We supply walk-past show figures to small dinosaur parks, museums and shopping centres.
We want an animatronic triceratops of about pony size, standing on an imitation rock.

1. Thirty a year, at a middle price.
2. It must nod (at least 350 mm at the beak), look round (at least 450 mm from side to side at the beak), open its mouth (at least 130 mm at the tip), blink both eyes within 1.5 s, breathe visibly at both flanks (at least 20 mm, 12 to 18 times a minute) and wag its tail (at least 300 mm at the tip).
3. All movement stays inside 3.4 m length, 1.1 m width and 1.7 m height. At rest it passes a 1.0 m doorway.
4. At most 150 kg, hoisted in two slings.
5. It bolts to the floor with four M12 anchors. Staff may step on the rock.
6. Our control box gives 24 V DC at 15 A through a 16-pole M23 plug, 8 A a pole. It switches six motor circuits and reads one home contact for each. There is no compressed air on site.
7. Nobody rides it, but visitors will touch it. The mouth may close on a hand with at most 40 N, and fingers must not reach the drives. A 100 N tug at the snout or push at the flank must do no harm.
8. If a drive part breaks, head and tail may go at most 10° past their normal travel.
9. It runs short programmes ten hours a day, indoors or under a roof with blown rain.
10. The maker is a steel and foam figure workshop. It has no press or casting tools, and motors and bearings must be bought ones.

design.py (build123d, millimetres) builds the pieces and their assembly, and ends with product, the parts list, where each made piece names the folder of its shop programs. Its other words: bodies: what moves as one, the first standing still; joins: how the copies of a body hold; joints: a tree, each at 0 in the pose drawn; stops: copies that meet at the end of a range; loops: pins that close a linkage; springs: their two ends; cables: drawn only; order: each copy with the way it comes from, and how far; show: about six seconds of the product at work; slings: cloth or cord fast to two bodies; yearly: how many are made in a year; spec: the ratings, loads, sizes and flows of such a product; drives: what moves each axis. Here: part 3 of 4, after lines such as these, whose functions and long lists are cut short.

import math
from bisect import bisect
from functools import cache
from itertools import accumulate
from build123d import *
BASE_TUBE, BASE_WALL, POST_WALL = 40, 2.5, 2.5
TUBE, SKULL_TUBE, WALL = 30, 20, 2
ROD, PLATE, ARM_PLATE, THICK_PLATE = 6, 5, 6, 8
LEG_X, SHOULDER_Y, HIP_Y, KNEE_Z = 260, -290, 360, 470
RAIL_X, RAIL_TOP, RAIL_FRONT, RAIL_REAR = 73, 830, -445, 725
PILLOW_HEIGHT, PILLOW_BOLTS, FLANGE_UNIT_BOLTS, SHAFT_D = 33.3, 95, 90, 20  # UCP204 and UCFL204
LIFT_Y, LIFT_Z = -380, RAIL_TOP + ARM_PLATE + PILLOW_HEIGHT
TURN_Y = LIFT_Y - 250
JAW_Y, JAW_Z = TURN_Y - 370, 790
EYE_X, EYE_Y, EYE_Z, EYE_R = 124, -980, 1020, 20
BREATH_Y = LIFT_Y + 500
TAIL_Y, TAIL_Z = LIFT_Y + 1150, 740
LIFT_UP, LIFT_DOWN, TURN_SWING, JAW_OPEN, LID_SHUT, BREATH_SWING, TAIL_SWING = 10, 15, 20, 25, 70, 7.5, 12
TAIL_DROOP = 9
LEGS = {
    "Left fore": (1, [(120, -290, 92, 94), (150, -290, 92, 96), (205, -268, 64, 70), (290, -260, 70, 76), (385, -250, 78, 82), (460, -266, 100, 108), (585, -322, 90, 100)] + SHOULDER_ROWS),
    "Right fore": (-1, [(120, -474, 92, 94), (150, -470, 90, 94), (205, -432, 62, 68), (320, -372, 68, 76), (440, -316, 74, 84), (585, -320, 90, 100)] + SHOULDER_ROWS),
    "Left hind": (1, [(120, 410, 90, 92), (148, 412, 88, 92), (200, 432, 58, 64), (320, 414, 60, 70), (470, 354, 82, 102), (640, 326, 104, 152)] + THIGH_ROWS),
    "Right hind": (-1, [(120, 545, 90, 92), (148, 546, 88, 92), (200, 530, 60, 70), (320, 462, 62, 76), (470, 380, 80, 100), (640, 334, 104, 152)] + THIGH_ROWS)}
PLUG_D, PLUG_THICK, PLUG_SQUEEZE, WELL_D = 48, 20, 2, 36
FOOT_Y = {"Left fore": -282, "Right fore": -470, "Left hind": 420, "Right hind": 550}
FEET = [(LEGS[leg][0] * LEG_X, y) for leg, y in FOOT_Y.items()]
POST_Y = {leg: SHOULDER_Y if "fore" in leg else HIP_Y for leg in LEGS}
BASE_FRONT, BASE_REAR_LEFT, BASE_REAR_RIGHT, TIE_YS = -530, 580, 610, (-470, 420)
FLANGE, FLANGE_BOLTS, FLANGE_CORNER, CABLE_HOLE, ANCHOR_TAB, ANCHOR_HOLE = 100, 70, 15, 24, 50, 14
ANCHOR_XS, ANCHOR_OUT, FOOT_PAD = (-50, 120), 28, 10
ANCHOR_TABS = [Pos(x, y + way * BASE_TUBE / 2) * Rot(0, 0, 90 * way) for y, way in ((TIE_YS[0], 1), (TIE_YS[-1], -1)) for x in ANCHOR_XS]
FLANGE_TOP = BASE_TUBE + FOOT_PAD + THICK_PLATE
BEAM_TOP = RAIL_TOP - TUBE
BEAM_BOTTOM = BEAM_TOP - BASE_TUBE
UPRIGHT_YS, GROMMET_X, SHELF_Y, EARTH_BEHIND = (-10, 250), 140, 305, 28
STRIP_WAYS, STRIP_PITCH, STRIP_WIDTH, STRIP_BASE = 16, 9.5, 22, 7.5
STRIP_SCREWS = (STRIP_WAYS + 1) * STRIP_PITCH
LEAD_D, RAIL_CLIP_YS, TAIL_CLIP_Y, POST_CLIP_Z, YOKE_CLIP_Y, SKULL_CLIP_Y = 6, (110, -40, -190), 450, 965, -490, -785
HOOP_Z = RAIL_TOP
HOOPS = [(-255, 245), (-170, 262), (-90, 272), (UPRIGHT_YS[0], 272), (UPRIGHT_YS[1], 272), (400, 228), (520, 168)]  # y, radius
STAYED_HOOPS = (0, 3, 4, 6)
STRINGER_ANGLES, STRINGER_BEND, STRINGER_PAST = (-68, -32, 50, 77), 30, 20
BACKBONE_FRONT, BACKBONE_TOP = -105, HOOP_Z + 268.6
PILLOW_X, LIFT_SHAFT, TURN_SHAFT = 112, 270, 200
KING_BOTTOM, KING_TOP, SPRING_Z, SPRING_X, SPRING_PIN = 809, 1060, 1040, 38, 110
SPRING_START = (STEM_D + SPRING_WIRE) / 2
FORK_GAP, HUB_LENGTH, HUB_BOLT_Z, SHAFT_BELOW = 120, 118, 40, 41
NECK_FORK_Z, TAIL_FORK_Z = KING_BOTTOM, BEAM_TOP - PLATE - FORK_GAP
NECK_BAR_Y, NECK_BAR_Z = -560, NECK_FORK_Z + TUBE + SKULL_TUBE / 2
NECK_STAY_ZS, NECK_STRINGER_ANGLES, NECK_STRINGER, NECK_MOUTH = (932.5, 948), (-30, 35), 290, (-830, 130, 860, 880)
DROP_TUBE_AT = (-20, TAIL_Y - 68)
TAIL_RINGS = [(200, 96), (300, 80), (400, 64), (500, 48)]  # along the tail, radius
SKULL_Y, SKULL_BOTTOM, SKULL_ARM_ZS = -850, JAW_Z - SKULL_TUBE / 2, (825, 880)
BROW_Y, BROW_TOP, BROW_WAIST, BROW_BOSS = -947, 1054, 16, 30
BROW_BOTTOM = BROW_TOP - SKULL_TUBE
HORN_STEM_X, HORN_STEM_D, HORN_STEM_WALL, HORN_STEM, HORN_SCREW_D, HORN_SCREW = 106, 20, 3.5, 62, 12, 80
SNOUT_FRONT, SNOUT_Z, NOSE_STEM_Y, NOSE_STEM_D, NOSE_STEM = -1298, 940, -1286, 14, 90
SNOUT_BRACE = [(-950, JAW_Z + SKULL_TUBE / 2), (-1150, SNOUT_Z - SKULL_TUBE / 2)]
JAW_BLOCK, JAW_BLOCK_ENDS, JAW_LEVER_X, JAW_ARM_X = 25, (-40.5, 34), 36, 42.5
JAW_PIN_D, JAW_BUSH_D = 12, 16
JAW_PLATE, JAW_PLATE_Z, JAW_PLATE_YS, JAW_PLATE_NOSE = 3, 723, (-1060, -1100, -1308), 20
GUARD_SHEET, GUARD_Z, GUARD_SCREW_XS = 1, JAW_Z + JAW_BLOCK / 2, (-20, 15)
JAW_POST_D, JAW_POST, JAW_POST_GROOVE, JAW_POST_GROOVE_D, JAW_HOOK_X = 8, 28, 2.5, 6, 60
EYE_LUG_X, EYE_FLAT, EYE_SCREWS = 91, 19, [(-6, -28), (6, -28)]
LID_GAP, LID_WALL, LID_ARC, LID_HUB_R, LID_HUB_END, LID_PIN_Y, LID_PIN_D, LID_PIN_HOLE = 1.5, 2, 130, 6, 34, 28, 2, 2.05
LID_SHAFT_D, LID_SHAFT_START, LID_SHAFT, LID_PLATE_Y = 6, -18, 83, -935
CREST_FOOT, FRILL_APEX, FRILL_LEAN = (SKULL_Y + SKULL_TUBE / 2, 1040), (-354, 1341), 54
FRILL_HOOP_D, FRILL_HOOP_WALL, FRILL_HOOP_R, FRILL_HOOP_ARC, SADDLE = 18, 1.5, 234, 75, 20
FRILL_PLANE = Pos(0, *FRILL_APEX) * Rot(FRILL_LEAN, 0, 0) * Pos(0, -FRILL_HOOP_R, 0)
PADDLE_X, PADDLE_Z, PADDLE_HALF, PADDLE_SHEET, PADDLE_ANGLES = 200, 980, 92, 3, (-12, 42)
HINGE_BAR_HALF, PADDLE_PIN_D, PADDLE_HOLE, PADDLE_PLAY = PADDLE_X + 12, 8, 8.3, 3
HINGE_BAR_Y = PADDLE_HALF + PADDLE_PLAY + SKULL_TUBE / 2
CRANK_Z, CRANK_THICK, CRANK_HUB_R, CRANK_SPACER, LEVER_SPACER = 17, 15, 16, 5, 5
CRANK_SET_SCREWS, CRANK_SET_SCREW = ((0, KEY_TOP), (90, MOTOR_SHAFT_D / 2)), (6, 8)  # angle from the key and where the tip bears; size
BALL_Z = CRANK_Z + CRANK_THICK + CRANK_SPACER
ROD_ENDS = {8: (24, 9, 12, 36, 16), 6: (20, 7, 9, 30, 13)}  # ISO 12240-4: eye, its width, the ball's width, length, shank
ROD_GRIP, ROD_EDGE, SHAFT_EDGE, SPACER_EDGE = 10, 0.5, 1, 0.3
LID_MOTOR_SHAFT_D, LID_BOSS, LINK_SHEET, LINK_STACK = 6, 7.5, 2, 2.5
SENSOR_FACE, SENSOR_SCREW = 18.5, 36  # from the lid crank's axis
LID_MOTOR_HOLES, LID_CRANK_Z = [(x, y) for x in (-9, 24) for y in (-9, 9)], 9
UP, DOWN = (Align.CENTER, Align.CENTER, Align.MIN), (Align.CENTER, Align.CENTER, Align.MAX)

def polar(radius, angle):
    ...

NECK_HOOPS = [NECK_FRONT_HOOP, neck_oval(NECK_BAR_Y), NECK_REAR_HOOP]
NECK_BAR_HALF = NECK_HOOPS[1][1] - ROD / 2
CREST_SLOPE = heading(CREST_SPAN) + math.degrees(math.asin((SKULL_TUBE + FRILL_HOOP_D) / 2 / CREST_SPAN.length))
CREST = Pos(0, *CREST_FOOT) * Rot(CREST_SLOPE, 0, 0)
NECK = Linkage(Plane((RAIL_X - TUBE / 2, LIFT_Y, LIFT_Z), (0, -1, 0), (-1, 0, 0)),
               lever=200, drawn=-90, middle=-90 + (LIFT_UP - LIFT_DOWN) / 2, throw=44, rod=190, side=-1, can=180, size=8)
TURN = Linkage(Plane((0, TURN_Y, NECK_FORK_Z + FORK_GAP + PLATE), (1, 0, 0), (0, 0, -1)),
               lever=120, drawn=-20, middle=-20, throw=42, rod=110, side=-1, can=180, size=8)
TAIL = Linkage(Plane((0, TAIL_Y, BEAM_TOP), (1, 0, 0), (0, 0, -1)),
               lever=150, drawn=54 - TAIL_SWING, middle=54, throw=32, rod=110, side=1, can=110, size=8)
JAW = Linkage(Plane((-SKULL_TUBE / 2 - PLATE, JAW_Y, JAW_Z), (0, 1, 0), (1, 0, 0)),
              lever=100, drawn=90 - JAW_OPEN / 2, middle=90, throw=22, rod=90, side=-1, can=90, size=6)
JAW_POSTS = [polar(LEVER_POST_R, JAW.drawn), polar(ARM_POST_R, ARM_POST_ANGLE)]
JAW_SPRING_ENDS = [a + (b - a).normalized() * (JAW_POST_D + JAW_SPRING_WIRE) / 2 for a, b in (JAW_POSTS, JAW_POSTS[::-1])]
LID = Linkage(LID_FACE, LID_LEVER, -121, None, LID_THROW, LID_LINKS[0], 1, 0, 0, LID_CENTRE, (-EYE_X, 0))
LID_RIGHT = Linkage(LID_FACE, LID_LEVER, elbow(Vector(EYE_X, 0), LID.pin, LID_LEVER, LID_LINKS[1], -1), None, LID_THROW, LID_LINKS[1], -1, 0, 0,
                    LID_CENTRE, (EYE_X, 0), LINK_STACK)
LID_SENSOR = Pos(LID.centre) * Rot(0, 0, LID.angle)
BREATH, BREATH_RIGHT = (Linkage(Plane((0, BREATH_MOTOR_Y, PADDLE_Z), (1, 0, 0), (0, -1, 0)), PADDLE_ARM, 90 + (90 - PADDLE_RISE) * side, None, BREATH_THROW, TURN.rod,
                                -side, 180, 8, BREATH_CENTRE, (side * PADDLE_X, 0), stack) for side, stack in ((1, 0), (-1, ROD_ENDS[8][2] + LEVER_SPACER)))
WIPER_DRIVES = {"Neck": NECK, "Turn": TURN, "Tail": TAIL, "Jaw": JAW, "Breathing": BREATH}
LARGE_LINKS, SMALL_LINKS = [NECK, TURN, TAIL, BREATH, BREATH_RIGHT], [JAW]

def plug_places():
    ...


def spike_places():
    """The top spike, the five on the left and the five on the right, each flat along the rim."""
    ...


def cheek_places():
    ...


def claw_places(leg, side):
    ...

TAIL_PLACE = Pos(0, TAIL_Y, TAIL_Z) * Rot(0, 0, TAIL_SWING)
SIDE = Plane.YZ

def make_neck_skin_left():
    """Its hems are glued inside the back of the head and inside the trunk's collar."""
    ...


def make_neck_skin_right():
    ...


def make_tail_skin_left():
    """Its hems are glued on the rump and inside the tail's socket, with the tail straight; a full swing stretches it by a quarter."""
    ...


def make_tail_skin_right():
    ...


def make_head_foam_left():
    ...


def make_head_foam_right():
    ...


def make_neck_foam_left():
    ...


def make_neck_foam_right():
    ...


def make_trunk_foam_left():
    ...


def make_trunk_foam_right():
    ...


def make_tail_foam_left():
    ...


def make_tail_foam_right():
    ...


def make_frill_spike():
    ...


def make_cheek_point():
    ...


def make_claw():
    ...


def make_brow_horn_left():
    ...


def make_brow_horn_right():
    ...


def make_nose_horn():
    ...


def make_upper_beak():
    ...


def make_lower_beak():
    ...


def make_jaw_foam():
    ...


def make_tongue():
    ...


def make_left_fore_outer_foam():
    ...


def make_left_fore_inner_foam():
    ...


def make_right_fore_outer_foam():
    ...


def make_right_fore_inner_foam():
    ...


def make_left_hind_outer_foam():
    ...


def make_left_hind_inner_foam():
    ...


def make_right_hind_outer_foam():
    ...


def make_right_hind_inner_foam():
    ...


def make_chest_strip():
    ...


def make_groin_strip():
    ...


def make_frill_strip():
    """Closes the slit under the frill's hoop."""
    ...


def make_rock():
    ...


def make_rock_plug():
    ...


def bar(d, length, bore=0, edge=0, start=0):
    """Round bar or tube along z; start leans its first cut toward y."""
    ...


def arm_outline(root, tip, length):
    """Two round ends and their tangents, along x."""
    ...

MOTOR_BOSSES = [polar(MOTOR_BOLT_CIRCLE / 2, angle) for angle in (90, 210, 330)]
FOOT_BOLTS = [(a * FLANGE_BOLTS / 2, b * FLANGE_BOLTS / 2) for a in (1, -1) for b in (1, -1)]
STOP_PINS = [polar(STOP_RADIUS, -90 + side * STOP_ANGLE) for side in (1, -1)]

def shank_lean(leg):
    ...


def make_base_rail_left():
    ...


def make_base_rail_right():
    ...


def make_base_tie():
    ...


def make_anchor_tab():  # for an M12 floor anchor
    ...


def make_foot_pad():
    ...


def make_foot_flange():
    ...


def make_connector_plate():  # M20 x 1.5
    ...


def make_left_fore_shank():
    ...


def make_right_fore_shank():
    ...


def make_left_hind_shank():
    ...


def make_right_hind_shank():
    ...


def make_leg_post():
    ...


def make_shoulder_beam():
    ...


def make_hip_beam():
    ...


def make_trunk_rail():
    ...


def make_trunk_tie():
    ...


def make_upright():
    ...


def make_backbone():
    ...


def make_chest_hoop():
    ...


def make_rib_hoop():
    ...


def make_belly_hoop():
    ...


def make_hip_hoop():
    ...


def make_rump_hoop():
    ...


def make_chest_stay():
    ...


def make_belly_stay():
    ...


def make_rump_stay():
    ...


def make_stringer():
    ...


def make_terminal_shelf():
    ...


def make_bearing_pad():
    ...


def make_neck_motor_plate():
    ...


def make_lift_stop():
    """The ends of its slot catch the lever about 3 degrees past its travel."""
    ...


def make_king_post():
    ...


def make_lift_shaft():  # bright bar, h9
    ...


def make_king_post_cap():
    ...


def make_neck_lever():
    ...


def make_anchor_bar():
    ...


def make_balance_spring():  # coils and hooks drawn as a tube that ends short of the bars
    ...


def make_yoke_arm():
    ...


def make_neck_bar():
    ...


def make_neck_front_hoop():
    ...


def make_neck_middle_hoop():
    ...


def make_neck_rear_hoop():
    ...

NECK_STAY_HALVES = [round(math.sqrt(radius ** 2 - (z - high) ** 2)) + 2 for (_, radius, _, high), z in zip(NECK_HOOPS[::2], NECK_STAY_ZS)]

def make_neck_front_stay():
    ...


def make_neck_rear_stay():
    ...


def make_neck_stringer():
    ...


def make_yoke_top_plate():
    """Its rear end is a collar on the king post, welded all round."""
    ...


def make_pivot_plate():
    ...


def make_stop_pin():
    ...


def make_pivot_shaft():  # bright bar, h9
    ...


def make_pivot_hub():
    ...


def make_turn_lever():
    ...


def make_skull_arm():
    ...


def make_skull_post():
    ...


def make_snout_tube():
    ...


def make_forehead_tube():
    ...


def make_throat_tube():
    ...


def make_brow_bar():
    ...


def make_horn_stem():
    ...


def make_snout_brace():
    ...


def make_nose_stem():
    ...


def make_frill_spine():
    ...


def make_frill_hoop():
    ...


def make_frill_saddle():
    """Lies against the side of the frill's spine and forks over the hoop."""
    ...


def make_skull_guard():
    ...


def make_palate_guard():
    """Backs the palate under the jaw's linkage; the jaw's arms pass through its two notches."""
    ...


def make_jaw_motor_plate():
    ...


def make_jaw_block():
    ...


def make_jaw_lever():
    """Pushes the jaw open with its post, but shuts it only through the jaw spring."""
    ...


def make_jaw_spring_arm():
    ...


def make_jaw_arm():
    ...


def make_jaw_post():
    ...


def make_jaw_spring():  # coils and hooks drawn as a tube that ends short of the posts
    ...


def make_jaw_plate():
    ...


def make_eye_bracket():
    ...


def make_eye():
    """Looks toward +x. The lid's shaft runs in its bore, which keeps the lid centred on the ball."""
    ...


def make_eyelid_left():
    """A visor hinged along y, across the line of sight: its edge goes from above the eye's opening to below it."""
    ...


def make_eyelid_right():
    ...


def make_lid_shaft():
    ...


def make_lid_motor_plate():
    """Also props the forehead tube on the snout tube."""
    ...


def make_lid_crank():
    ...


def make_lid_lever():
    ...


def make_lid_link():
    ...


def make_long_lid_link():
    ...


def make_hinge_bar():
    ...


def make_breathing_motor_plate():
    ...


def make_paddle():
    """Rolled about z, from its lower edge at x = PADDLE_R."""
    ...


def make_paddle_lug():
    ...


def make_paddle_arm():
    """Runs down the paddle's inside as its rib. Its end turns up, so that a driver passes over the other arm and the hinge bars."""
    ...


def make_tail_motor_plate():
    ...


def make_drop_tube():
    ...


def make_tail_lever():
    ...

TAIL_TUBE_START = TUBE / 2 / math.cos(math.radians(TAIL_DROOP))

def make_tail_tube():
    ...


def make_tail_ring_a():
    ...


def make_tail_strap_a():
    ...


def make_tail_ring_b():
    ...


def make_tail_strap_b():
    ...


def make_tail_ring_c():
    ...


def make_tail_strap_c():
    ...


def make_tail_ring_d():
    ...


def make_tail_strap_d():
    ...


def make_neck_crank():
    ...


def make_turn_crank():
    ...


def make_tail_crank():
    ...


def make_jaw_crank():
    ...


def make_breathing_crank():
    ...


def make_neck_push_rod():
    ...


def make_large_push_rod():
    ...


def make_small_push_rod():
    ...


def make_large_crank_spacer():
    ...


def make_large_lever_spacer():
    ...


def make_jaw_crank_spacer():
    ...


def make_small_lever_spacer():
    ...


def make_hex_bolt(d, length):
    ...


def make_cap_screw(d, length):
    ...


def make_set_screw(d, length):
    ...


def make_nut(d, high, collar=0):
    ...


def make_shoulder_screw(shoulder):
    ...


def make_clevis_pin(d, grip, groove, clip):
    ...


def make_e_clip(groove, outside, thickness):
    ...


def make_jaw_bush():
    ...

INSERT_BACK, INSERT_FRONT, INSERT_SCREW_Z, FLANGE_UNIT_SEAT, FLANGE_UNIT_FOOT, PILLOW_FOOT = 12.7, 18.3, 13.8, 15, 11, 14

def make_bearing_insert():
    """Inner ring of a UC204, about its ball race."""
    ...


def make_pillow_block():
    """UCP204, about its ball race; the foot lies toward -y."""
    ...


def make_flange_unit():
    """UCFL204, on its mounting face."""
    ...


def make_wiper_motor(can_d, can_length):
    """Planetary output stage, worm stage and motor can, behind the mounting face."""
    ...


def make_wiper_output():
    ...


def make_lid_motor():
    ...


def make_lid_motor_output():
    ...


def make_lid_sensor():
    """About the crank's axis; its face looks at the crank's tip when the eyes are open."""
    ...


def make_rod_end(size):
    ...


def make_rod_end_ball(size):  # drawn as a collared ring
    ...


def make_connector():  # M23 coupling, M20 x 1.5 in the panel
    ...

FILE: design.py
def make_terminal_strip():
    with BuildPart() as strip:
        Box(STRIP_SCREWS + STRIP_PITCH, STRIP_WIDTH, STRIP_BASE, align=UP)
        with Locations((0, 0, STRIP_BASE)):
            with GridLocations(STRIP_PITCH, 1, STRIP_WAYS + 1, 1):
                Box(1.5, STRIP_WIDTH, 5, align=UP)
            with GridLocations(STRIP_PITCH, 8, STRIP_WAYS, 2):
                Cylinder(3, 3, align=UP)
        with GridLocations(STRIP_SCREWS, 1, 2, 1):
            Cylinder(2.25, 40, mode=Mode.SUBTRACT)
    return strip.part


def make_earth_lug():
    with BuildPart() as lug:
        with BuildSketch():
            add(arm_outline(4, 1.8, 9))
            Circle(2.15, mode=Mode.SUBTRACT)
        extrude(amount=1)
        with Locations((8, 0, 2.1)):
            Cylinder(2, 6, rotation=(0, 90, 0), align=UP)
    return lug.part


def make_cable_tie(size, leads):
    """Drawn tight round a square tube and the leads that lie side by side on it."""
    half, band = size / 2, 1.3
    side = [(-half, half), (half, half), (half + LEAD_D, leads * LEAD_D / 2)]
    with BuildPart() as tie:
        with BuildSketch(mode=Mode.PRIVATE) as bundle:
            Polygon(*[(x, -y) for x, y in side], *side[::-1], align=None)
            fillet(bundle.vertices(), 1.5 * WALL)
        with BuildSketch():
            offset(bundle.sketch, band)
            with Locations((half + LEAD_D + 3, 0)):
                Rectangle(5, 7)
            add(bundle.sketch, mode=Mode.SUBTRACT)
        extrude(amount=2.4, both=True)
    return tie.part


def make_grommet(wall):
    with BuildPart() as grommet:
        Cylinder(CABLE_HOLE / 2 + 2, 2, align=UP)
        Cylinder(CABLE_HOLE / 2, wall, align=DOWN)
        with Locations((0, 0, -wall)):
            Cone(CABLE_HOLE / 2 - 1, CABLE_HOLE / 2 + 0.8, 2.5, align=DOWN)
        Cylinder(8.5, 20, mode=Mode.SUBTRACT)
    return grommet.part


# ================================================================ Places

ALONG_X, ALONG_Y, OVER = SIDE.location, Rot(-90, 0, 0), Rot(0, 180, 0)
SIDES = (1, -1)
NECK_PIVOT, TAIL_PIVOT = Pos(0, TURN_Y, NECK_FORK_Z), Pos(0, TAIL_Y, TAIL_FORK_Z) * Rot(0, 0, 180)
HUBS = [NECK_PIVOT * Pos(0, 0, 1), TAIL_PIVOT * Pos(0, 0, 1) * Rot(0, 0, TAIL_SWING)]
FLANGE_UNITS = [pivot * seat for pivot in (NECK_PIVOT, TAIL_PIVOT) for seat in (Pos(0, 0, FORK_GAP + PLATE), Pos(0, 0, -PLATE) * OVER)]
FLANGE_INSERTS = [unit * Pos(0, 0, FLANGE_UNIT_SEAT) * Rot(0, 0, 180) for unit in FLANGE_UNITS]
FLANGE_UNIT_EARS = [unit * Pos(side * FLANGE_UNIT_BOLTS / 2, 0, 0) for unit in FLANGE_UNITS for side in SIDES]
PILLOWS = [Pos(side * PILLOW_X, LIFT_Y, LIFT_Z) * Rot(0, 0, 90 - 90 * side) * ALONG_X for side in SIDES]
PILLOW_EARS = [Pos(side * PILLOW_X, LIFT_Y + end * PILLOW_BOLTS / 2, RAIL_TOP) for side in SIDES for end in SIDES]
PADDLES = [Pos(0, BREATH_Y, 0) * Rot(0, 0, 90 - 90 * side) * Plane.XZ.location for side in SIDES]
PADDLE_PINS = [paddle * Pos(PADDLE_X, PADDLE_Z) * end * Pos(0, 0, -HINGE_BAR_Y - SKULL_TUBE / 2) for paddle in PADDLES for end in (Pos(), OVER)]
PADDLE_GRIP, JAW_GRIP = SKULL_TUBE + PADDLE_PLAY + ARM_PLATE + 0.5, 2 * (JAW_ARM_X + ARM_PLATE) + 0.5
TAIL_LINE = TAIL_PLACE * Rot(-TAIL_DROOP, 0, 0) * ALONG_Y
JAW_HINGE, EYE_AXIS = Pos(0, JAW_Y, JAW_Z) * ALONG_X, Pos(0, EYE_Y, EYE_Z) * ALONG_X
EYES = [Pos(side * EYE_X, EYE_Y, EYE_Z) for side in SIDES]
LID_LEVERS = [link.at(link.pivot, link.height - THICK_PLATE, link.drawn) for link in (LID, LID_RIGHT)]
CABLE_TIES = [*(Pos(-RAIL_X, y, RAIL_TOP - TUBE / 2) * OVER * ALONG_Y for y in (*RAIL_CLIP_YS, TAIL_CLIP_Y)),
              *(Pos(RAIL_X, y, RAIL_TOP - TUBE / 2) * ALONG_Y for y in RAIL_CLIP_YS[:2]),
              Pos(0, LIFT_Y, POST_CLIP_Z) * OVER, Pos(0, YOKE_CLIP_Y, NECK_FORK_Z + TUBE / 2) * OVER * ALONG_Y]
ORIGIN = Vector()


def shank_place(leg):
    return Pos(LEGS[leg][0] * LEG_X, FOOT_Y[leg], FLANGE_TOP) * Rot(-shank_lean(leg), 0, 0)


def stay_place(k):
    """Under both rails, against the front of a hoop."""
    y, radius = HOOPS[k]
    return Pos(-radius, y - ROD, BEAM_TOP - ROD / 2) * ALONG_X


def neck_hoop_place(k):
    y, _, low, high = NECK_HOOPS[k]
    return Pos(0, y, (low + high) / 2) * ALONG_Y


def neck_stay_place(k):
    """Behind the front or the rear hoop, against the yoke."""
    return Pos(-NECK_STAY_HALVES[k], NECK_HOOPS[2 * k][0] + ROD, NECK_STAY_ZS[k]) * ALONG_X


def neck_stringer_place(side, angle):
    """Along the inside of the three hoops."""
    out = Vector(side * polar(1, angle).X, 0, polar(1, angle).Y)
    front, rear = (Vector(0, y, high if angle > 0 else low) + out * radius for y, radius, low, high in NECK_HOOPS[::2])
    way = (rear - front).normalized()
    inward = out.cross(Vector(0, 1, 0)).cross(way).normalized()
    return Plane((front + rear) / 2 + inward * ROD - way * NECK_STRINGER / 2, z_dir=way).location


def crank_set_screws(link):
    return [link.keyed(CRANK_Z + CRANK_THICK / 2) * Rot(0, 0, angle) * Pos(tip + CRANK_SET_SCREW[1], 0, 0) * Rot(0, 90, 0) for angle, tip in CRANK_SET_SCREWS]


def lever_eye(link):
    """The rod's end on the lever, with z pointing away from the lever."""
    return link.eyes()[1] * (OVER if link in (NECK, JAW, BREATH_RIGHT) else Pos())


def rod_place(link):
    return link.eyes()[0] * Pos(ROD_ENDS[link.size][3] - ROD_GRIP, 0, 0)


if __name__ == "__main__":
    assembly = Compound(children=[
        Pos(LEG_X, BASE_FRONT, BASE_TUBE / 2) * ALONG_Y * make_base_rail_left(),  # Base rail left-1
        Pos(-LEG_X, BASE_FRONT, BASE_TUBE / 2) * ALONG_Y * make_base_rail_right(),  # Base rail right-1
        *[Pos(BASE_TUBE / 2 - LEG_X, y, BASE_TUBE / 2) * ALONG_X * make_base_tie() for y in TIE_YS],  # Base tie
        *[place * make_anchor_tab() for place in ANCHOR_TABS],  # Anchor tab
        *[Pos(x, y, BASE_TUBE) * make_foot_pad() for x, y in FEET],  # Foot pad
        Pos(LEG_X, BASE_REAR_LEFT, BASE_TUBE / 2) * ALONG_Y * make_connector_plate(),  # Connector plate-1
        Pos(LEG_X, BASE_REAR_LEFT + PLATE, BASE_TUBE / 2) * ALONG_Y * make_connector(),  # Connector-1
        *[Pos(x, y, BASE_TUBE + FOOT_PAD) * make_foot_flange() for x, y in FEET],  # Foot flange
        *[Pos(x + u, y + v, FLANGE_TOP) * bar(20, 2, 10.5) for x, y in FEET for u, v in FOOT_BOLTS],  # Foot washer
        *[Pos(x + u, y + v, FLANGE_TOP + 2) * make_hex_bolt(10, 20) for x, y in FEET for u, v in FOOT_BOLTS],  # Foot bolt
        shank_place("Left fore") * make_left_fore_shank(),  # Left fore shank-1
        shank_place("Right fore") * make_right_fore_shank(),  # Right fore shank-1
        shank_place("Left hind") * make_left_hind_shank(),  # Left hind shank-1
        shank_place("Right hind") * make_right_hind_shank(),  # Right hind shank-1
        *[Pos(LEGS[leg][0] * LEG_X, y, KNEE_Z) * make_leg_post() for leg, y in POST_Y.items()],  # Leg post
        Pos(-LEG_X - BASE_TUBE / 2, SHOULDER_Y, BEAM_TOP - BASE_TUBE / 2) * ALONG_X * make_shoulder_beam(),  # Shoulder beam-1
        Pos(-LEG_X - BASE_TUBE / 2, HIP_Y, BEAM_TOP - BASE_TUBE / 2) * ALONG_X * make_hip_beam(),  # Hip beam-1
        *[Pos(side * RAIL_X, RAIL_FRONT, RAIL_TOP - TUBE / 2) * ALONG_Y * make_trunk_rail() for side in SIDES],  # Trunk rail
        *[Pos(TUBE / 2 - RAIL_X, y, RAIL_TOP - TUBE / 2) * ALONG_X * make_trunk_tie() for y in UPRIGHT_YS],  # Trunk tie
        *[Pos(0, y, RAIL_TOP) * make_upright() for y in UPRIGHT_YS],  # Upright
        Pos(0, BACKBONE_FRONT, BACKBONE_TOP - TUBE / 2) * ALONG_Y * make_backbone(),  # Backbone-1
        Pos(0, HOOPS[0][0], HOOP_Z) * ALONG_Y * make_chest_hoop(),  # Chest hoop-1
        Pos(0, HOOPS[1][0], HOOP_Z) * ALONG_Y * make_rib_hoop(),  # Rib hoop-1
        *[Pos(0, y, HOOP_Z) * ALONG_Y * make_belly_hoop() for y, _ in HOOPS[2:5]],  # Belly hoop
        Pos(0, HOOPS[5][0], HOOP_Z) * ALONG_Y * make_hip_hoop(),  # Hip hoop-1
        Pos(0, HOOPS[6][0], HOOP_Z) * ALONG_Y * make_rump_hoop(),  # Rump hoop-1
        stay_place(STAYED_HOOPS[0]) * make_chest_stay(),  # Chest stay-1
        *[stay_place(k) * make_belly_stay() for k in STAYED_HOOPS[1:3]],  # Belly stay
        stay_place(STAYED_HOOPS[3]) * make_rump_stay(),  # Rump stay-1
        *[Pos(0, 0, HOOP_Z) * Rot(0, -90 + side * (90 - angle), 0) * make_stringer() for side in SIDES for angle in STRINGER_ANGLES],  # Stringer
        Pos(0, SHELF_Y, RAIL_TOP) * make_terminal_shelf(),  # Terminal shelf-1
        Pos(0, SHELF_Y, RAIL_TOP + PLATE) * make_terminal_strip(),  # Terminal strip-1
        *[Pos(side * STRIP_SCREWS / 2, SHELF_Y, RAIL_TOP + PLATE + STRIP_BASE) * make_cap_screw(4, 12) for side in SIDES],  # Strip screw
        Pos(0, SHELF_Y + EARTH_BEHIND, RAIL_TOP + PLATE) * make_earth_lug(),  # Earth lug-1
        Pos(0, SHELF_Y + EARTH_BEHIND, RAIL_TOP + PLATE + 1) * make_cap_screw(4, 6),  # Earth screw-1
        *[Pos(x, HIP_Y, z) * make_grommet(POST_WALL) for x, z in ((GROMMET_X, BEAM_TOP), (LEG_X, BEAM_BOTTOM + POST_WALL))],  # Hip grommet
        Pos(LEG_X, FOOT_Y["Left hind"], BASE_TUBE) * make_grommet(BASE_WALL),  # Base grommet-1

        *[Pos(side * PILLOW_X, LIFT_Y, RAIL_TOP) * Rot(0, 0, 90 - 90 * side) * make_bearing_pad() for side in SIDES],  # Bearing pad
        NECK.at(ORIGIN) * make_neck_motor_plate(),  # Neck motor plate-1
        Pos(0, LIFT_Y, BEAM_BOTTOM - PLATE) * make_lift_stop(),  # Lift stop-1
        *[place * make_pillow_block() for place in PILLOWS],  # Pillow block
        *[place * make_bearing_insert() for place in PILLOWS],  # Pillow bearing ring
        *[ear * Pos(0, 0, ARM_PLATE + PILLOW_FOOT) * bar(20, 2, 10.5) for ear in PILLOW_EARS],  # Pillow washer
        *[ear * Pos(0, 0, ARM_PLATE + PILLOW_FOOT + 2) * make_hex_bolt(10, 35) for ear in PILLOW_EARS],  # Bearing bolt
        *[ear * OVER * make_nut(10, 8.4, 3) for ear in PILLOW_EARS],  # Bearing nut
        Pos(0, LIFT_Y, KING_BOTTOM) * make_king_post(),  # King post-1
        Pos(0, LIFT_Y, KING_BOTTOM - THICK_PLATE) * make_king_post_cap(),  # King post cap-1
        Pos(-LIFT_SHAFT / 2, LIFT_Y, LIFT_Z) * ALONG_X * make_lift_shaft(),  # Lift shaft-1
        NECK.at(ORIGIN, NECK.height + NECK.ball / 2 + LEVER_SPACER, NECK.drawn) * make_neck_lever(),  # Neck lever-1
        *[Pos(-SPRING_PIN / 2, y, SPRING_Z) * ALONG_X * make_anchor_bar() for y in (UPRIGHT_YS[0], LIFT_Y)],  # Anchor bar
        *[Pos(side * SPRING_X, LIFT_Y + SPRING_START, SPRING_Z) * ALONG_Y * make_balance_spring() for side in SIDES],  # Balance spring
        Pos(0, TURN_Y + 40, NECK_FORK_Z + TUBE / 2) * ALONG_Y * make_yoke_arm(),  # Yoke arm-1
        Pos(-NECK_BAR_HALF, NECK_BAR_Y, NECK_BAR_Z) * ALONG_X * make_neck_bar(),  # Neck bar-1
        TURN.at(ORIGIN) * make_yoke_top_plate(),  # Yoke top plate-1
        neck_hoop_place(0) * make_neck_front_hoop(),  # Neck front hoop-1
        neck_hoop_place(1) * make_neck_middle_hoop(),  # Neck middle hoop-1
        neck_hoop_place(2) * make_neck_rear_hoop(),  # Neck rear hoop-1
        neck_stay_place(0) * make_neck_front_stay(),  # Neck front stay-1
        neck_stay_place(1) * make_neck_rear_stay(),  # Neck rear stay-1
        *[neck_stringer_place(side, angle) * make_neck_stringer() for side in SIDES for angle in NECK_STRINGER_ANGLES],  # Neck stringer
        make_neck_skin_left(),  # Neck skin left-1

        *[pivot * Pos(0, 0, -PLATE) * make_pivot_plate() for pivot in (NECK_PIVOT, TAIL_PIVOT)],  # Pivot plate
        *[pivot * Pos(p.X, p.Y, -PLATE) * make_stop_pin() for pivot in (NECK_PIVOT, TAIL_PIVOT) for p in STOP_PINS],  # Stop pin
        *[place * make_flange_unit() for place in FLANGE_UNITS],  # Flange unit
        *[place * make_bearing_insert() for place in FLANGE_INSERTS],  # Flange bearing ring
        *[ear * Pos(0, 0, FLANGE_UNIT_FOOT) * make_hex_bolt(10, 30) for ear in FLANGE_UNIT_EARS],  # Flange bolt
        *[ear * Pos(0, 0, -PLATE) * OVER * make_nut(10, 8.4, 3) for ear in FLANGE_UNIT_EARS],  # Bearing nut
        *[ring * Rot(0, 0, angle) * Pos(0, SHAFT_D / 2 + 6, INSERT_SCREW_Z) * ALONG_Y * make_set_screw(6, 6) for ring in PILLOWS + FLANGE_INSERTS for angle in (-60, 60)],  # Ring set screw

        *[hub * make_pivot_hub() for hub in HUBS],  # Pivot hub
        *[hub * Pos(0, 0, -SHAFT_BELOW) * make_pivot_shaft() for hub in HUBS],  # Pivot shaft
        *[hub * Pos(TUBE / 2, 0, HUB_BOLT_Z) * ALONG_X * make_hex_bolt(8, 40) for hub in HUBS],  # Hub bolt
        *[hub * Pos(-TUBE / 2, 0, HUB_BOLT_Z) * ALONG_X * OVER * make_nut(8, 6.8, 2.4) for hub in HUBS],  # Hub nut

        TURN.at(ORIGIN, BALL_Z - LEVER_SPACER - THICK_PLATE, TURN.drawn) * make_turn_lever(),  # Turn lever-1
        *[Pos(0, SKULL_Y + SKULL_TUBE / 2, z) * ALONG_Y * make_skull_arm() for z in SKULL_ARM_ZS],  # Skull arm
        Pos(0, SKULL_Y, SKULL_BOTTOM) * make_skull_post(),  # Skull post-1
        Pos(0, SNOUT_FRONT, SNOUT_Z) * ALONG_Y * make_snout_tube(),  # Snout tube-1
        Pos(0, BROW_Y + BROW_WAIST / 2, BROW_TOP - SKULL_TUBE / 2) * ALONG_Y * make_forehead_tube(),  # Forehead tube-1
        Pos(0, JAW_Y + JAW_BLOCK / 2, JAW_Z) * ALONG_Y * make_throat_tube(),  # Throat tube-1
        Pos(0, BROW_Y, BROW_BOTTOM) * make_brow_bar(),  # Brow bar-1
        *[Pos(side * HORN_STEM_X, BROW_Y, BROW_TOP) * make_horn_stem() for side in SIDES],  # Horn stem
        *[Pos(side * HORN_STEM_X, BROW_Y, BROW_TOP + HORN_STEM) * make_cap_screw(HORN_SCREW_D, HORN_SCREW) for side in SIDES],  # Horn screw
        Pos(-PLATE / 2, *SNOUT_BRACE[0]) * ALONG_X * make_snout_brace(),  # Snout brace-1
        Pos(0, NOSE_STEM_Y, SNOUT_Z + SKULL_TUBE / 2) * make_nose_stem(),  # Nose stem-1
        CREST * ALONG_Y * make_frill_spine(),  # Frill spine-1
        *[Pos(x, *FRILL_APEX) * Rot(CREST_SLOPE, 0, 0) * ALONG_X * make_frill_saddle() for x in (SKULL_TUBE / 2, -SKULL_TUBE / 2 - PLATE)],  # Frill saddle
        FRILL_PLANE * Rot(0, 0, 90 - FRILL_HOOP_ARC) * make_frill_hoop(),  # Frill hoop-1
        Pos(0, SKULL_Y - 38, BROW_TOP) * make_skull_guard(),  # Skull guard-1
        JAW.at(ORIGIN) * make_jaw_motor_plate(),  # Jaw motor plate-1
        JAW_HINGE * Pos(0, 0, JAW_BLOCK_ENDS[0]) * make_jaw_block(),  # Jaw block-1
        *[JAW_HINGE * Pos(0, 0, x) * end * make_jaw_bush() for x, end in zip(JAW_BLOCK_ENDS[::-1], (Pos(), OVER))],  # Jaw bush
        Pos(0, JAW_Y, GUARD_Z) * make_palate_guard(),  # Palate guard-1
        *[Pos(x, JAW_Y, GUARD_Z + GUARD_SHEET) * make_cap_screw(4, 6) for x in GUARD_SCREW_XS],  # Guard screw
        JAW_HINGE * Pos(0, 0, JAW_LEVER_X) * Rot(0, 0, JAW.drawn) * make_jaw_lever(),  # Jaw lever-1
        JAW_HINGE * Pos(0, 0, JAW_ARM_X) * make_jaw_spring_arm(),  # Jaw spring arm-1
        JAW_HINGE * Pos(0, 0, -JAW_ARM_X - ARM_PLATE) * make_jaw_arm(),  # Jaw arm-1
        Pos(0, 0, JAW_PLATE_Z) * make_jaw_plate(),  # Jaw plate-1
        *[JAW_HINGE * Pos(p.X, p.Y, JAW_LEVER_X) * make_jaw_post() for p in JAW_POSTS],  # Jaw post
        JAW_HINGE * Plane(JAW_SPRING_ENDS[0] + (0, 0, JAW_HOOK_X), z_dir=JAW_POSTS[1] - JAW_POSTS[0]).location * make_jaw_spring(),  # Jaw spring-1
        JAW_HINGE * Pos(0, 0, -JAW_ARM_X - ARM_PLATE) * make_clevis_pin(JAW_PIN_D, JAW_GRIP, 9, 1.1),  # Jaw pin-1
        JAW_HINGE * Pos(0, 0, JAW_GRIP - JAW_ARM_X - ARM_PLATE) * make_e_clip(9, 18.5, 1.1),  # Jaw pin clip-1
        *[EYE_AXIS * Pos(0, 0, x) * make_eye_bracket() for x in (EYE_LUG_X, -EYE_LUG_X - PLATE)],  # Eye bracket
        *[eye * Rot(0, 0, 90 - 90 * side) * make_eye() for eye, side in zip(EYES, SIDES)],  # Eye
        *[EYE_AXIS * end * Pos(y, z, EYE_LUG_X + 2 * PLATE) * make_cap_screw(3, 10) for end in (Pos(), OVER) for y, z in EYE_SCREWS],  # Eye screw
        *[eye * Pos(0, LID_SHAFT_START, 0) * ALONG_Y * make_lid_shaft() for eye in EYES],  # Lid shaft
        *[eye * Pos(0, LID_PIN_Y, -LID_HUB_R) * bar(LID_PIN_D, 2 * LID_HUB_R, edge=LID_PIN_D / 10) for eye in EYES],  # Lid pin
        EYES[0] * make_eyelid_left(),  # Eyelid left-1
        EYES[1] * make_eyelid_right(),  # Eyelid right-1
        LID.at(ORIGIN) * make_lid_motor_plate(),  # Lid motor plate-1
        LID.motor * make_lid_motor(),  # Lid motor-1
        LID.crank() * make_lid_motor_output(),  # Lid motor output-1
        *[LID.motor * Pos(x, y, PLATE) * make_cap_screw(3, 10) for x, y in LID_MOTOR_HOLES],  # Lid motor screw
        LID.crank(LID_CRANK_Z) * make_lid_crank(),  # Lid crank-1
        *[place * make_lid_lever() for place in LID_LEVERS],  # Lid lever
        LID.crank(LID_CRANK_Z) * Pos(-LID_BOSS, 0, THICK_PLATE / 2) * Rot(0, -90, 0) * make_set_screw(3, 5),  # Lid set screw-1
        *[place * Pos(-LID_SHAFT_D / 2 - 5, 0, THICK_PLATE / 2) * Rot(0, -90, 0) * make_set_screw(3, 5) for place in LID_LEVERS],  # Lid set screw
        LID.eyes()[0] * Pos(0, 0, 0.3) * make_lid_link(),  # Lid link-1
        LID_RIGHT.eyes()[0] * Pos(0, 0, 0.3) * make_long_lid_link(),  # Long lid link-1
        LID.eyes()[0] * make_shoulder_screw(2 * LINK_STACK),  # Lid crank screw-1
        *[link.eyes()[1] * make_shoulder_screw(LINK_STACK) for link in (LID, LID_RIGHT)],  # Link screw
        LID.at(ORIGIN, PLATE) * LID_SENSOR * make_lid_sensor(),  # Lid sensor-1
        LID.at(ORIGIN, 2 * PLATE) * LID_SENSOR * Pos(SENSOR_SCREW, 0) * make_cap_screw(3, 10),  # Sensor screw-1

        *[Pos(-HINGE_BAR_HALF, BREATH_Y + end * HINGE_BAR_Y, PADDLE_Z) * Rot(0, 90, 0) * make_hinge_bar() for end in (-1, 1)],  # Hinge bar
        BREATH.at(ORIGIN) * make_breathing_motor_plate(),  # Breathing motor plate-1
        *[paddle * Pos(0, HOOP_Z) * Rot(0, 0, PADDLE_ANGLES[0]) * make_paddle() for paddle in PADDLES],  # Paddle
        *[paddle * Pos(PADDLE_X, PADDLE_Z, z) * make_paddle_lug() for paddle in PADDLES for z in (PADDLE_HALF - ARM_PLATE, -PADDLE_HALF)],  # Paddle lug
        BREATH.at(Vector(PADDLE_X, 0), BALL_Z - LEVER_SPACER - ARM_PLATE) * make_paddle_arm(),  # Paddle arm-1
        BREATH.at(Vector(-PADDLE_X, 0), BREATH_RIGHT.height + BREATH.ball / 2 + LEVER_SPACER + ARM_PLATE) * OVER * make_paddle_arm(),  # Paddle arm-2
        *[pin * make_clevis_pin(PADDLE_PIN_D, PADDLE_GRIP, 6, 0.7) for pin in PADDLE_PINS],  # Paddle pin
        *[pin * Pos(0, 0, PADDLE_GRIP) * Rot(0, 0, 90) * make_e_clip(6, 12, 0.7) for pin in PADDLE_PINS],  # Paddle pin clip

        make_tail_skin_left(),  # Tail skin left-1
        make_tail_skin_right(),  # Tail skin right-1
        TAIL.at(ORIGIN) * make_tail_motor_plate(),  # Tail motor plate-1
        Pos(*DROP_TUBE_AT, TAIL_FORK_Z) * make_drop_tube(),  # Drop tube-1
        TAIL.at(ORIGIN, BALL_Z - LEVER_SPACER - THICK_PLATE, TAIL.drawn) * make_tail_lever(),  # Tail lever-1
        TAIL_LINE * Pos(0, 0, TAIL_TUBE_START) * make_tail_tube(),  # Tail tube-1
        TAIL_LINE * Pos(0, 0, TAIL_RINGS[0][0]) * make_tail_ring_a(),  # Tail ring A-1
        TAIL_LINE * Pos(0, 0, TAIL_RINGS[1][0]) * make_tail_ring_b(),  # Tail ring B-1
        TAIL_LINE * Pos(0, 0, TAIL_RINGS[2][0]) * make_tail_ring_c(),  # Tail ring C-1
        TAIL_LINE * Pos(0, 0, TAIL_RINGS[3][0]) * make_tail_ring_d(),  # Tail ring D-1
        TAIL_LINE * Pos(0, 0, TAIL_RINGS[0][0] - PLATE / 2) * make_tail_strap_a(),  # Tail strap A-1
        TAIL_LINE * Pos(0, 0, TAIL_RINGS[1][0] - PLATE / 2) * make_tail_strap_b(),  # Tail strap B-1
        TAIL_LINE * Pos(0, 0, TAIL_RINGS[2][0] - PLATE / 2) * make_tail_strap_c(),  # Tail strap C-1
        TAIL_LINE * Pos(0, 0, TAIL_RINGS[3][0] - PLATE / 2) * make_tail_strap_d(),  # Tail strap D-1

        NECK.motor * make_wiper_motor(68, 110),  # Neck motor-1
        TURN.motor * make_wiper_motor(62, 95),  # Turn motor-1
        TAIL.motor * make_wiper_motor(62, 95),  # Tail motor-1
        JAW.motor * make_wiper_motor(54, 80),  # Jaw motor-1
        BREATH.motor * make_wiper_motor(54, 80),  # Breathing motor-1
        NECK.keyed() * make_wiper_output(),  # Neck motor output-1
        TURN.keyed() * make_wiper_output(),  # Turn motor output-1
        TAIL.keyed() * make_wiper_output(),  # Tail motor output-1
        JAW.keyed() * make_wiper_output(),  # Jaw motor output-1
        BREATH.keyed() * make_wiper_output(),  # Breathing motor output-1
        *[link.motor * Pos(p.X, p.Y, PLATE) * make_cap_screw(6, 16) for link in WIPER_DRIVES.values() for p in MOTOR_BOSSES],  # Motor screw
        NECK.keyed(CRANK_Z) * make_neck_crank(),  # Neck crank-1
        TURN.keyed(CRANK_Z) * make_turn_crank(),  # Turn crank-1
        TAIL.keyed(CRANK_Z) * make_tail_crank(),  # Tail crank-1
        JAW.keyed(CRANK_Z) * make_jaw_crank(),  # Jaw crank-1
        BREATH.keyed(CRANK_Z) * make_breathing_crank(),  # Breathing crank-1
        *[place * make_set_screw(*CRANK_SET_SCREW) for link in WIPER_DRIVES.values() for place in crank_set_screws(link)],  # Crank set screw
        *[eye * make_rod_end(8) for link in LARGE_LINKS for eye in link.eyes()],  # Large rod end
        *[eye * make_rod_end(6) for link in SMALL_LINKS for eye in link.eyes()],  # Small rod end
        *[eye * make_rod_end_ball(8) for link in LARGE_LINKS for eye in link.eyes()],  # Large rod end ball
        *[eye * make_rod_end_ball(6) for link in SMALL_LINKS for eye in link.eyes()],  # Small rod end ball
        *[eye * Pos(ROD_ENDS[8][3], 0, 0) * ALONG_X * make_nut(8, 4) for link in LARGE_LINKS for eye in link.eyes()],  # Large jam nut
        *[eye * Pos(ROD_ENDS[6][3], 0, 0) * ALONG_X * make_nut(6, 3) for link in SMALL_LINKS for eye in link.eyes()],  # Small jam nut
        rod_place(NECK) * ALONG_X * make_neck_push_rod(),  # Neck push rod-1
        *[rod_place(link) * ALONG_X * make_large_push_rod() for link in LARGE_LINKS[1:]],  # Large push rod
        *[rod_place(link) * ALONG_X * make_small_push_rod() for link in SMALL_LINKS],  # Small push rod
        *[link.at(link.pin, BALL_Z - CRANK_SPACER) * make_large_crank_spacer() for link in LARGE_LINKS[:4]],  # Large crank spacer
        JAW.at(JAW.pin, BALL_Z - CRANK_SPACER) * make_jaw_crank_spacer(),  # Jaw crank spacer-1
        *[lever_eye(link) * Pos(0, 0, -link.ball / 2 - LEVER_SPACER) * make_large_lever_spacer() for link in LARGE_LINKS],  # Large lever spacer
        *[lever_eye(link) * Pos(0, 0, -link.ball / 2 - LEVER_SPACER) * make_small_lever_spacer() for link in SMALL_LINKS],  # Small lever spacer
        BREATH.at(BREATH.pin, BALL_Z + BREATH.ball) * make_large_lever_spacer(),  # Large lever spacer-6
        *[link.eyes()[0] * Pos(0, 0, link.ball / 2) * make_cap_screw(8, 30) for link in LARGE_LINKS[:3]],  # Large crank screw
        JAW.eyes()[0] * Pos(0, 0, JAW.ball / 2) * make_cap_screw(6, 25),  # Jaw crank screw-1
        BREATH_RIGHT.eyes()[0] * Pos(0, 0, BREATH.ball / 2) * make_cap_screw(8, 45),  # Breathing crank screw-1
        *[lever_eye(link) * Pos(0, 0, link.ball / 2) * make_cap_screw(8, 25) for link in LARGE_LINKS],  # Large lever screw
        *[lever_eye(link) * Pos(0, 0, link.ball / 2) * make_cap_screw(6, 20) for link in SMALL_LINKS],  # Small lever screw
        *[place * make_cable_tie(TUBE, 3) for place in CABLE_TIES],  # Large cable tie
        Pos(0, SKULL_CLIP_Y, SKULL_ARM_ZS[1]) * OVER * ALONG_Y * make_cable_tie(SKULL_TUBE, 2),  # Small cable tie-1

        make_rock(),  # Rock-1
        *[place * make_rock_plug() for place in plug_places()],  # Rock plug
        make_trunk_foam_left(),  # Trunk foam left-1
        make_trunk_foam_right(),  # Trunk foam right-1
        *[Pos(0, SHOULDER_Y + y, 0) * Plane.XZ.location * make_chest_strip() for y in (0, BASE_TUBE / 2)],  # Chest strip
        *[Pos(0, HIP_Y + y, 0) * Plane.XZ.location * make_groin_strip() for y in (0, BASE_TUBE / 2)],  # Groin strip
        make_left_fore_outer_foam(),  # Left fore outer foam-1
        make_left_fore_inner_foam(),  # Left fore inner foam-1
        make_right_fore_outer_foam(),  # Right fore outer foam-1
        make_right_fore_inner_foam(),  # Right fore inner foam-1
        make_neck_skin_right(),  # Neck skin right-1
        make_left_hind_outer_foam(),  # Left hind outer foam-1
        make_left_hind_inner_foam(),  # Left hind inner foam-1
        make_right_hind_outer_foam(),  # Right hind outer foam-1
        make_right_hind_inner_foam(),  # Right hind inner foam-1
        *[place * make_claw() for leg, (side, _) in LEGS.items() for place in claw_places(leg, side)],  # Claw
        make_neck_foam_left(),  # Neck foam left-1
        make_neck_foam_right(),  # Neck foam right-1
        make_head_foam_left(),  # Head foam left-1
        make_head_foam_right(),  # Head foam right-1
        FRILL_PLANE * Pos(0, 0, -PLUG_THICK / 2) * make_frill_strip(),  # Frill strip-1
        make_upper_beak(),  # Upper beak-1
        make_brow_horn_left(),  # Brow horn left-1
        make_brow_horn_right(),  # Brow horn right-1
        make_nose_horn(),  # Nose horn-1
        *[place * make_frill_spike() for place in spike_places()],  # Frill spike
        *[place * make_cheek_point() for place in cheek_places()],  # Cheek point
        make_jaw_foam(),  # Jaw foam-1
        make_lower_beak(),  # Lower beak-1
        Pos(0, 0, JAW_PLATE_Z + JAW_PLATE) * make_tongue(),  # Tongue-1
        TAIL_PLACE * make_tail_foam_left(),  # Tail foam left-1
        TAIL_PLACE * make_tail_foam_right(),  # Tail foam right-1
    ])


# ================================================================ Product

def one(*pieces):
    return [f"{piece}-1" for piece in pieces]


def some(piece, *numbers):
    return [f"{piece}-{k}" for k in numbers]


def run_of(piece, count, first=1):
    return some(piece, *range(first, first + count))


def made(material, finish, *pieces):
    return {piece: {"folder": piece.lower().replace(" ", "_"), "material": material, "finish": finish} for piece in pieces}


def thread(male, d, pitch, start, end):
    return {"male": male, "d": d, "pitch": pitch, "from": list(start), "to": list(end)}


def put(copies, way=None, travel=60):
    copies = [copies] if isinstance(copies, str) else copies
    return {"put": copies, "from": list(way), "travel": travel} if way else {"put": copies}


def group(name, *steps):
    return {"group": name, "steps": list(steps)}


def z_of(place, sign=1):
    return tuple(place.z_axis.direction * sign)


def joined(how, copy, others):
    return [[copy, other, how] for other in others]


LEFT, RIGHT, FRONT, BACK, ABOVE, BELOW = (1, 0, 0), (-1, 0, 0), (0, -1, 0), (0, 1, 0), (0, 0, 1), (0, 0, -1)
HIDE, HORN, PAINT = "#4b3833 rubber", "#cfc6cf plastic", "dark grey paint"
HOOP_COPIES = one("Chest hoop", "Rib hoop") + run_of("Belly hoop", 3) + one("Hip hoop", "Rump hoop")
NECK_HOOP_COPIES = one("Neck front hoop", "Neck middle hoop", "Neck rear hoop")
STAY_COPIES = one("Chest stay") + run_of("Belly stay", 2) + one("Rump stay")

# Watts, ratio, N m at the output, grams. The motors turn 3,000 rpm and stall at 2.5 times their rating.
# The five large ones have a 50:1 worm and a planetary output stage, but for the jaw's, which has 25:1 and 4:1.
GEARMOTORS = {"Neck": (60, 300, 15, 2300), "Turn": (40, 300, 10, 1600), "Tail": (40, 200, 8, 1600), "Jaw": (30, 100, 4, 1100),
              "Breathing": (30, 200, 5, 1150), "Lid": (5, 50, 0.5, 165)}


def gearmotor_pieces(name):
    watts, ratio, torque, grams = GEARMOTORS[name]
    small, rating = name == "Lid", f"24 V {watts} W {ratio}:1 {torque} N m"
    bought = (f"worm gear motor {rating} with suppression capacitors" if small
              else f"two-stage worm and planetary gear motor {rating} with keyed shaft, home switch on the output shaft and suppression capacitors")
    holes = ([thread(False, 3, 0.5, (x, y, 0), (x, y, -8)) for x, y in LID_MOTOR_HOLES] if small
             else [thread(False, 6, 1, (p.X, p.Y, 0), (p.X, p.Y, -14)) for p in MOTOR_BOSSES])
    shaft = 12 if small else 130
    return {f"{name} motor": {"bought": bought, "finish": "black paint", "material": "steel", "grams": grams - shaft, "threads": holes},
            f"{name} motor output": {"bought": bought, "finish": "steel", "material": "steel", "grams": shaft}}


RING_THREADS = [thread(False, 6, 1, polar(14.5, a) + (0, 0, INSERT_SCREW_Z), polar(SHAFT_D / 2, a) + (0, 0, INSERT_SCREW_Z)) for a in (30, 150)]

pieces = {
    **made("mild steel S235", PAINT, "Base rail left", "Base rail right", "Base tie", "Anchor tab", "Foot pad", "Connector plate", "Foot flange",
           *(f"{leg} shank" for leg in LEGS), "Leg post", "Shoulder beam", "Hip beam", "Trunk rail", "Trunk tie", "Upright", "Backbone", "Chest hoop",
           "Rib hoop", "Belly hoop", "Hip hoop", "Rump hoop", "Chest stay", "Belly stay", "Rump stay", "Stringer", "Terminal shelf",
           "Bearing pad", "Neck motor plate", "Lift stop", "King post", "King post cap",
           "Lift shaft", "Neck lever", "Anchor bar", "Yoke arm", "Neck bar", "Yoke top plate", "Pivot plate", "Stop pin", "Pivot hub", "Turn lever",
           "Skull arm", "Skull post", "Snout tube", "Forehead tube", "Throat tube", "Brow bar", "Nose stem", "Frill spine", "Frill saddle", "Snout brace",
           "Neck front hoop", "Neck middle hoop", "Neck rear hoop", "Neck front stay", "Neck rear stay", "Neck stringer", "Jaw spring arm", "Jaw post",
           "Jaw motor plate", "Jaw block", "Jaw lever", "Jaw arm", "Jaw plate", "Eye bracket", "Lid motor plate", "Hinge bar", "Breathing motor plate",
           "Paddle", "Paddle lug", "Paddle arm", "Tail motor plate", "Drop tube", "Tail lever", "Tail tube",
           *(f"Tail {kind} {k}" for kind in ("ring", "strap") for k in "ABCD")),
    **made("mild steel S235", "zinc steel", *(f"{name} crank" for name in GEARMOTORS), "Lid lever", "Lid link", "Neck push rod", "Large push rod", "Small push rod",
           "Long lid link", "Horn stem", "Jaw crank spacer", "Large crank spacer", "Large lever spacer", "Small lever spacer"),
    **made("structural steel S355", PAINT, "Frill hoop"),
    **made("steel C45", "blackened steel", "Pivot shaft"),
    **made("stainless steel 304", "stainless steel", "Skull guard", "Palate guard", "Lid shaft"),
    **made("spring steel", "blackened steel", "Balance spring", "Jaw spring"),
    **made("fabric", HIDE, *(f"{link} skin {side}" for link in ("Neck", "Tail") for side in ("left", "right"))),
    **made("foam", HIDE, *(f"{link} foam {side}" for link in ("Trunk", "Neck", "Head", "Tail") for side in ("left", "right")),
           *(f"{leg} {half} foam" for leg in LEGS for half in ("outer", "inner")), "Jaw foam", "Chest strip", "Groin strip", "Frill strip"),
    **made("foam", "#8c4048 rubber", "Tongue"),
    **made("foam", "#2b2d27 rubber", "Rock", "Rock plug"),
    **made("ASA", HORN, "Brow horn left", "Brow horn right", "Nose horn"),
    **made("foam", "#7d7484 rubber", "Upper beak", "Lower beak"),
    **made("foam", "#cfc6cf rubber", "Frill spike"),
    **made("foam", "#6d6468 rubber", "Claw", "Cheek point"),
    **made("PA12", "#8a5a14 plastic", "Eye"),
    **made("PA12", "#4b3833 plastic", "Eyelid left", "Eyelid right"),
    **{piece: data for name in GEARMOTORS for piece, data in gearmotor_pieces(name).items()},
    "Pillow block": {"bought": "pillow block ball bearing UCP204", "finish": "green paint", "material": "cast iron", "grams": 570},
    "Pillow bearing ring": {"bought": "pillow block ball bearing UCP204", "finish": "steel", "material": "steel", "grams": 90, "threads": RING_THREADS},
    "Flange unit": {"bought": "flanged ball bearing UCFL204", "finish": "green paint", "material": "cast iron", "grams": 360},
    "Flange bearing ring": {"bought": "flanged ball bearing UCFL204", "finish": "steel", "material": "steel", "grams": 90, "threads": RING_THREADS},
    "Large rod end": {"bought": "rod end bearing SI8 ISO 12240-4", "finish": "zinc steel", "material": "steel", "grams": 36, "threads": [thread(False, 8, 1.25, (36, 0, 0), (20, 0, 0))]},
    "Large rod end ball": {"bought": "rod end bearing SI8 ISO 12240-4", "finish": "steel", "material": "steel", "grams": 10},
    "Small rod end": {"bought": "rod end bearing SI6 ISO 12240-4", "finish": "zinc steel", "material": "steel", "grams": 21, "threads": [thread(False, 6, 1, (30, 0, 0), (18, 0, 0))]},
    "Small rod end ball": {"bought": "rod end bearing SI6 ISO 12240-4", "finish": "steel", "material": "steel", "grams": 5},
    "Jaw bush": {"bought": "flanged sintered bronze bush 12 x 16 x 15", "finish": "bronze", "material": "sintered bronze", "grams": 12},
    "Lid sensor": {"bought": "inductive proximity sensor 24 V two-wire, 8 x 9 x 24, range 2.5", "finish": "black plastic", "material": "PA6", "grams": 10},
    "Jaw pin": {"bought": "grooved clevis pin 12 x 102", "finish": "zinc steel", "material": "steel", "grams": 95},
    "Paddle pin": {"bought": "grooved clevis pin 8 x 34", "finish": "zinc steel", "material": "steel", "grams": 17},
    "Link screw": {"bought": "shoulder screw 4 x 2.5 M3", "finish": "steel", "material": "steel", "grams": 1.5, "threads": [thread(True, 3, 0.5, (0, 0, 0), (0, 0, -6))]},
    "Lid crank screw": {"bought": "shoulder screw 4 x 5 M3", "finish": "steel", "material": "steel", "grams": 1.7, "threads": [thread(True, 3, 0.5, (0, 0, 0), (0, 0, -6))]},
    "Connector": {"bought": "M23 keyed circular connector socket 16 pin 8 A IP67, M20 panel thread", "finish": "nickel", "material": "brass", "grams": 45,
                  "threads": [thread(True, 20, 1.5, (0, 0, 0), (0, 0, -14))]},
    "Terminal strip": {"bought": "double-row barrier terminal strip 16 way 20 A, 9.5 pitch", "finish": "black plastic", "material": "PA6", "grams": 90},
    "Earth lug": {"bought": "crimp ring terminal M4 1 mm2", "finish": "steel", "material": "copper", "grams": 1},
    "Large cable tie": {"bought": "cable tie 200 x 4.8", "finish": "black plastic", "material": "PA6", "grams": 1},
    "Small cable tie": {"bought": "cable tie 160 x 4.8", "finish": "black plastic", "material": "PA6", "grams": 1},
    "Hip grommet": {"bought": "cable grommet 24 x 17 x 2.5", "finish": "black rubber", "material": "rubber", "grams": 3},
    "Base grommet": {"bought": "cable grommet 24 x 17 x 2.5", "finish": "black rubber", "material": "rubber", "grams": 3},
    **{piece: {"bought": size} for piece, size in {  # bolts and screws are grade 8.8
        "Foot bolt": "ISO4017 M10x20", "Foot washer": "ISO7089 M10", "Earth screw": "ISO4762 M4x6", "Guard screw": "ISO4762 M4x6",
        "Bearing bolt": "ISO4017 M10x35", "Flange bolt": "ISO4017 M10x30", "Bearing nut": "ISO7040 M10",
        "Pillow washer": "ISO7089 M10", "Ring set screw": "ISO4026 M6x6", "Hub bolt": "ISO4017 M8x40", "Hub nut": "ISO7040 M8",
        "Horn screw": f"ISO4762 M{HORN_SCREW_D}x{HORN_SCREW}", "Jaw pin clip": "DIN6799 9", "Paddle pin clip": "DIN6799 6", "Eye screw": "ISO4762 M3x10",
        "Lid motor screw": "ISO4762 M3x10", "Lid set screw": "ISO4026 M3x5", "Strip screw": "ISO4762 M4x12", "Motor screw": "ISO4762 M6x16",
        "Crank set screw": "ISO4026 M6x8", "Sensor screw": "ISO4762 M3x10", "Large jam nut": "ISO4035 M8", "Small jam nut": "ISO4035 M6",
        "Lid pin": f"ISO2338 {LID_PIN_D}x{2 * LID_HUB_R}", "Large crank screw": "ISO4762 M8x30",
        "Jaw crank screw": "ISO4762 M6x25", "Breathing crank screw": "ISO4762 M8x45", "Large lever screw": "ISO4762 M8x25",
        "Small lever screw": "ISO4762 M6x20"}.items()}}

# Each push rod: its name, linkage, motor, the body that it rocks, its size, its number in that size, and the rod itself.
RODS = [("neck", NECK, "Neck", "neck", "Large", 1, "Neck push rod-1"), ("turn", TURN, "Turn", "head", "Large", 2, "Large push rod-1"),
        ("tail", TAIL, "Tail", "tail", "Large", 3, "Large push rod-2"), ("jaw", JAW, "Jaw", "jaw lever", "Small", 1, "Small push rod-1"),
        ("left flank", BREATH, "Breathing", "left flank", "Large", 4, "Large push rod-3"),
        ("right flank", BREATH_RIGHT, "Breathing", "right flank", "Large", 5, "Large push rod-4")]
CARRIERS = {"Neck": "frame", "Turn": "neck", "Tail": "frame", "Jaw": "head", "Breathing": "frame"}
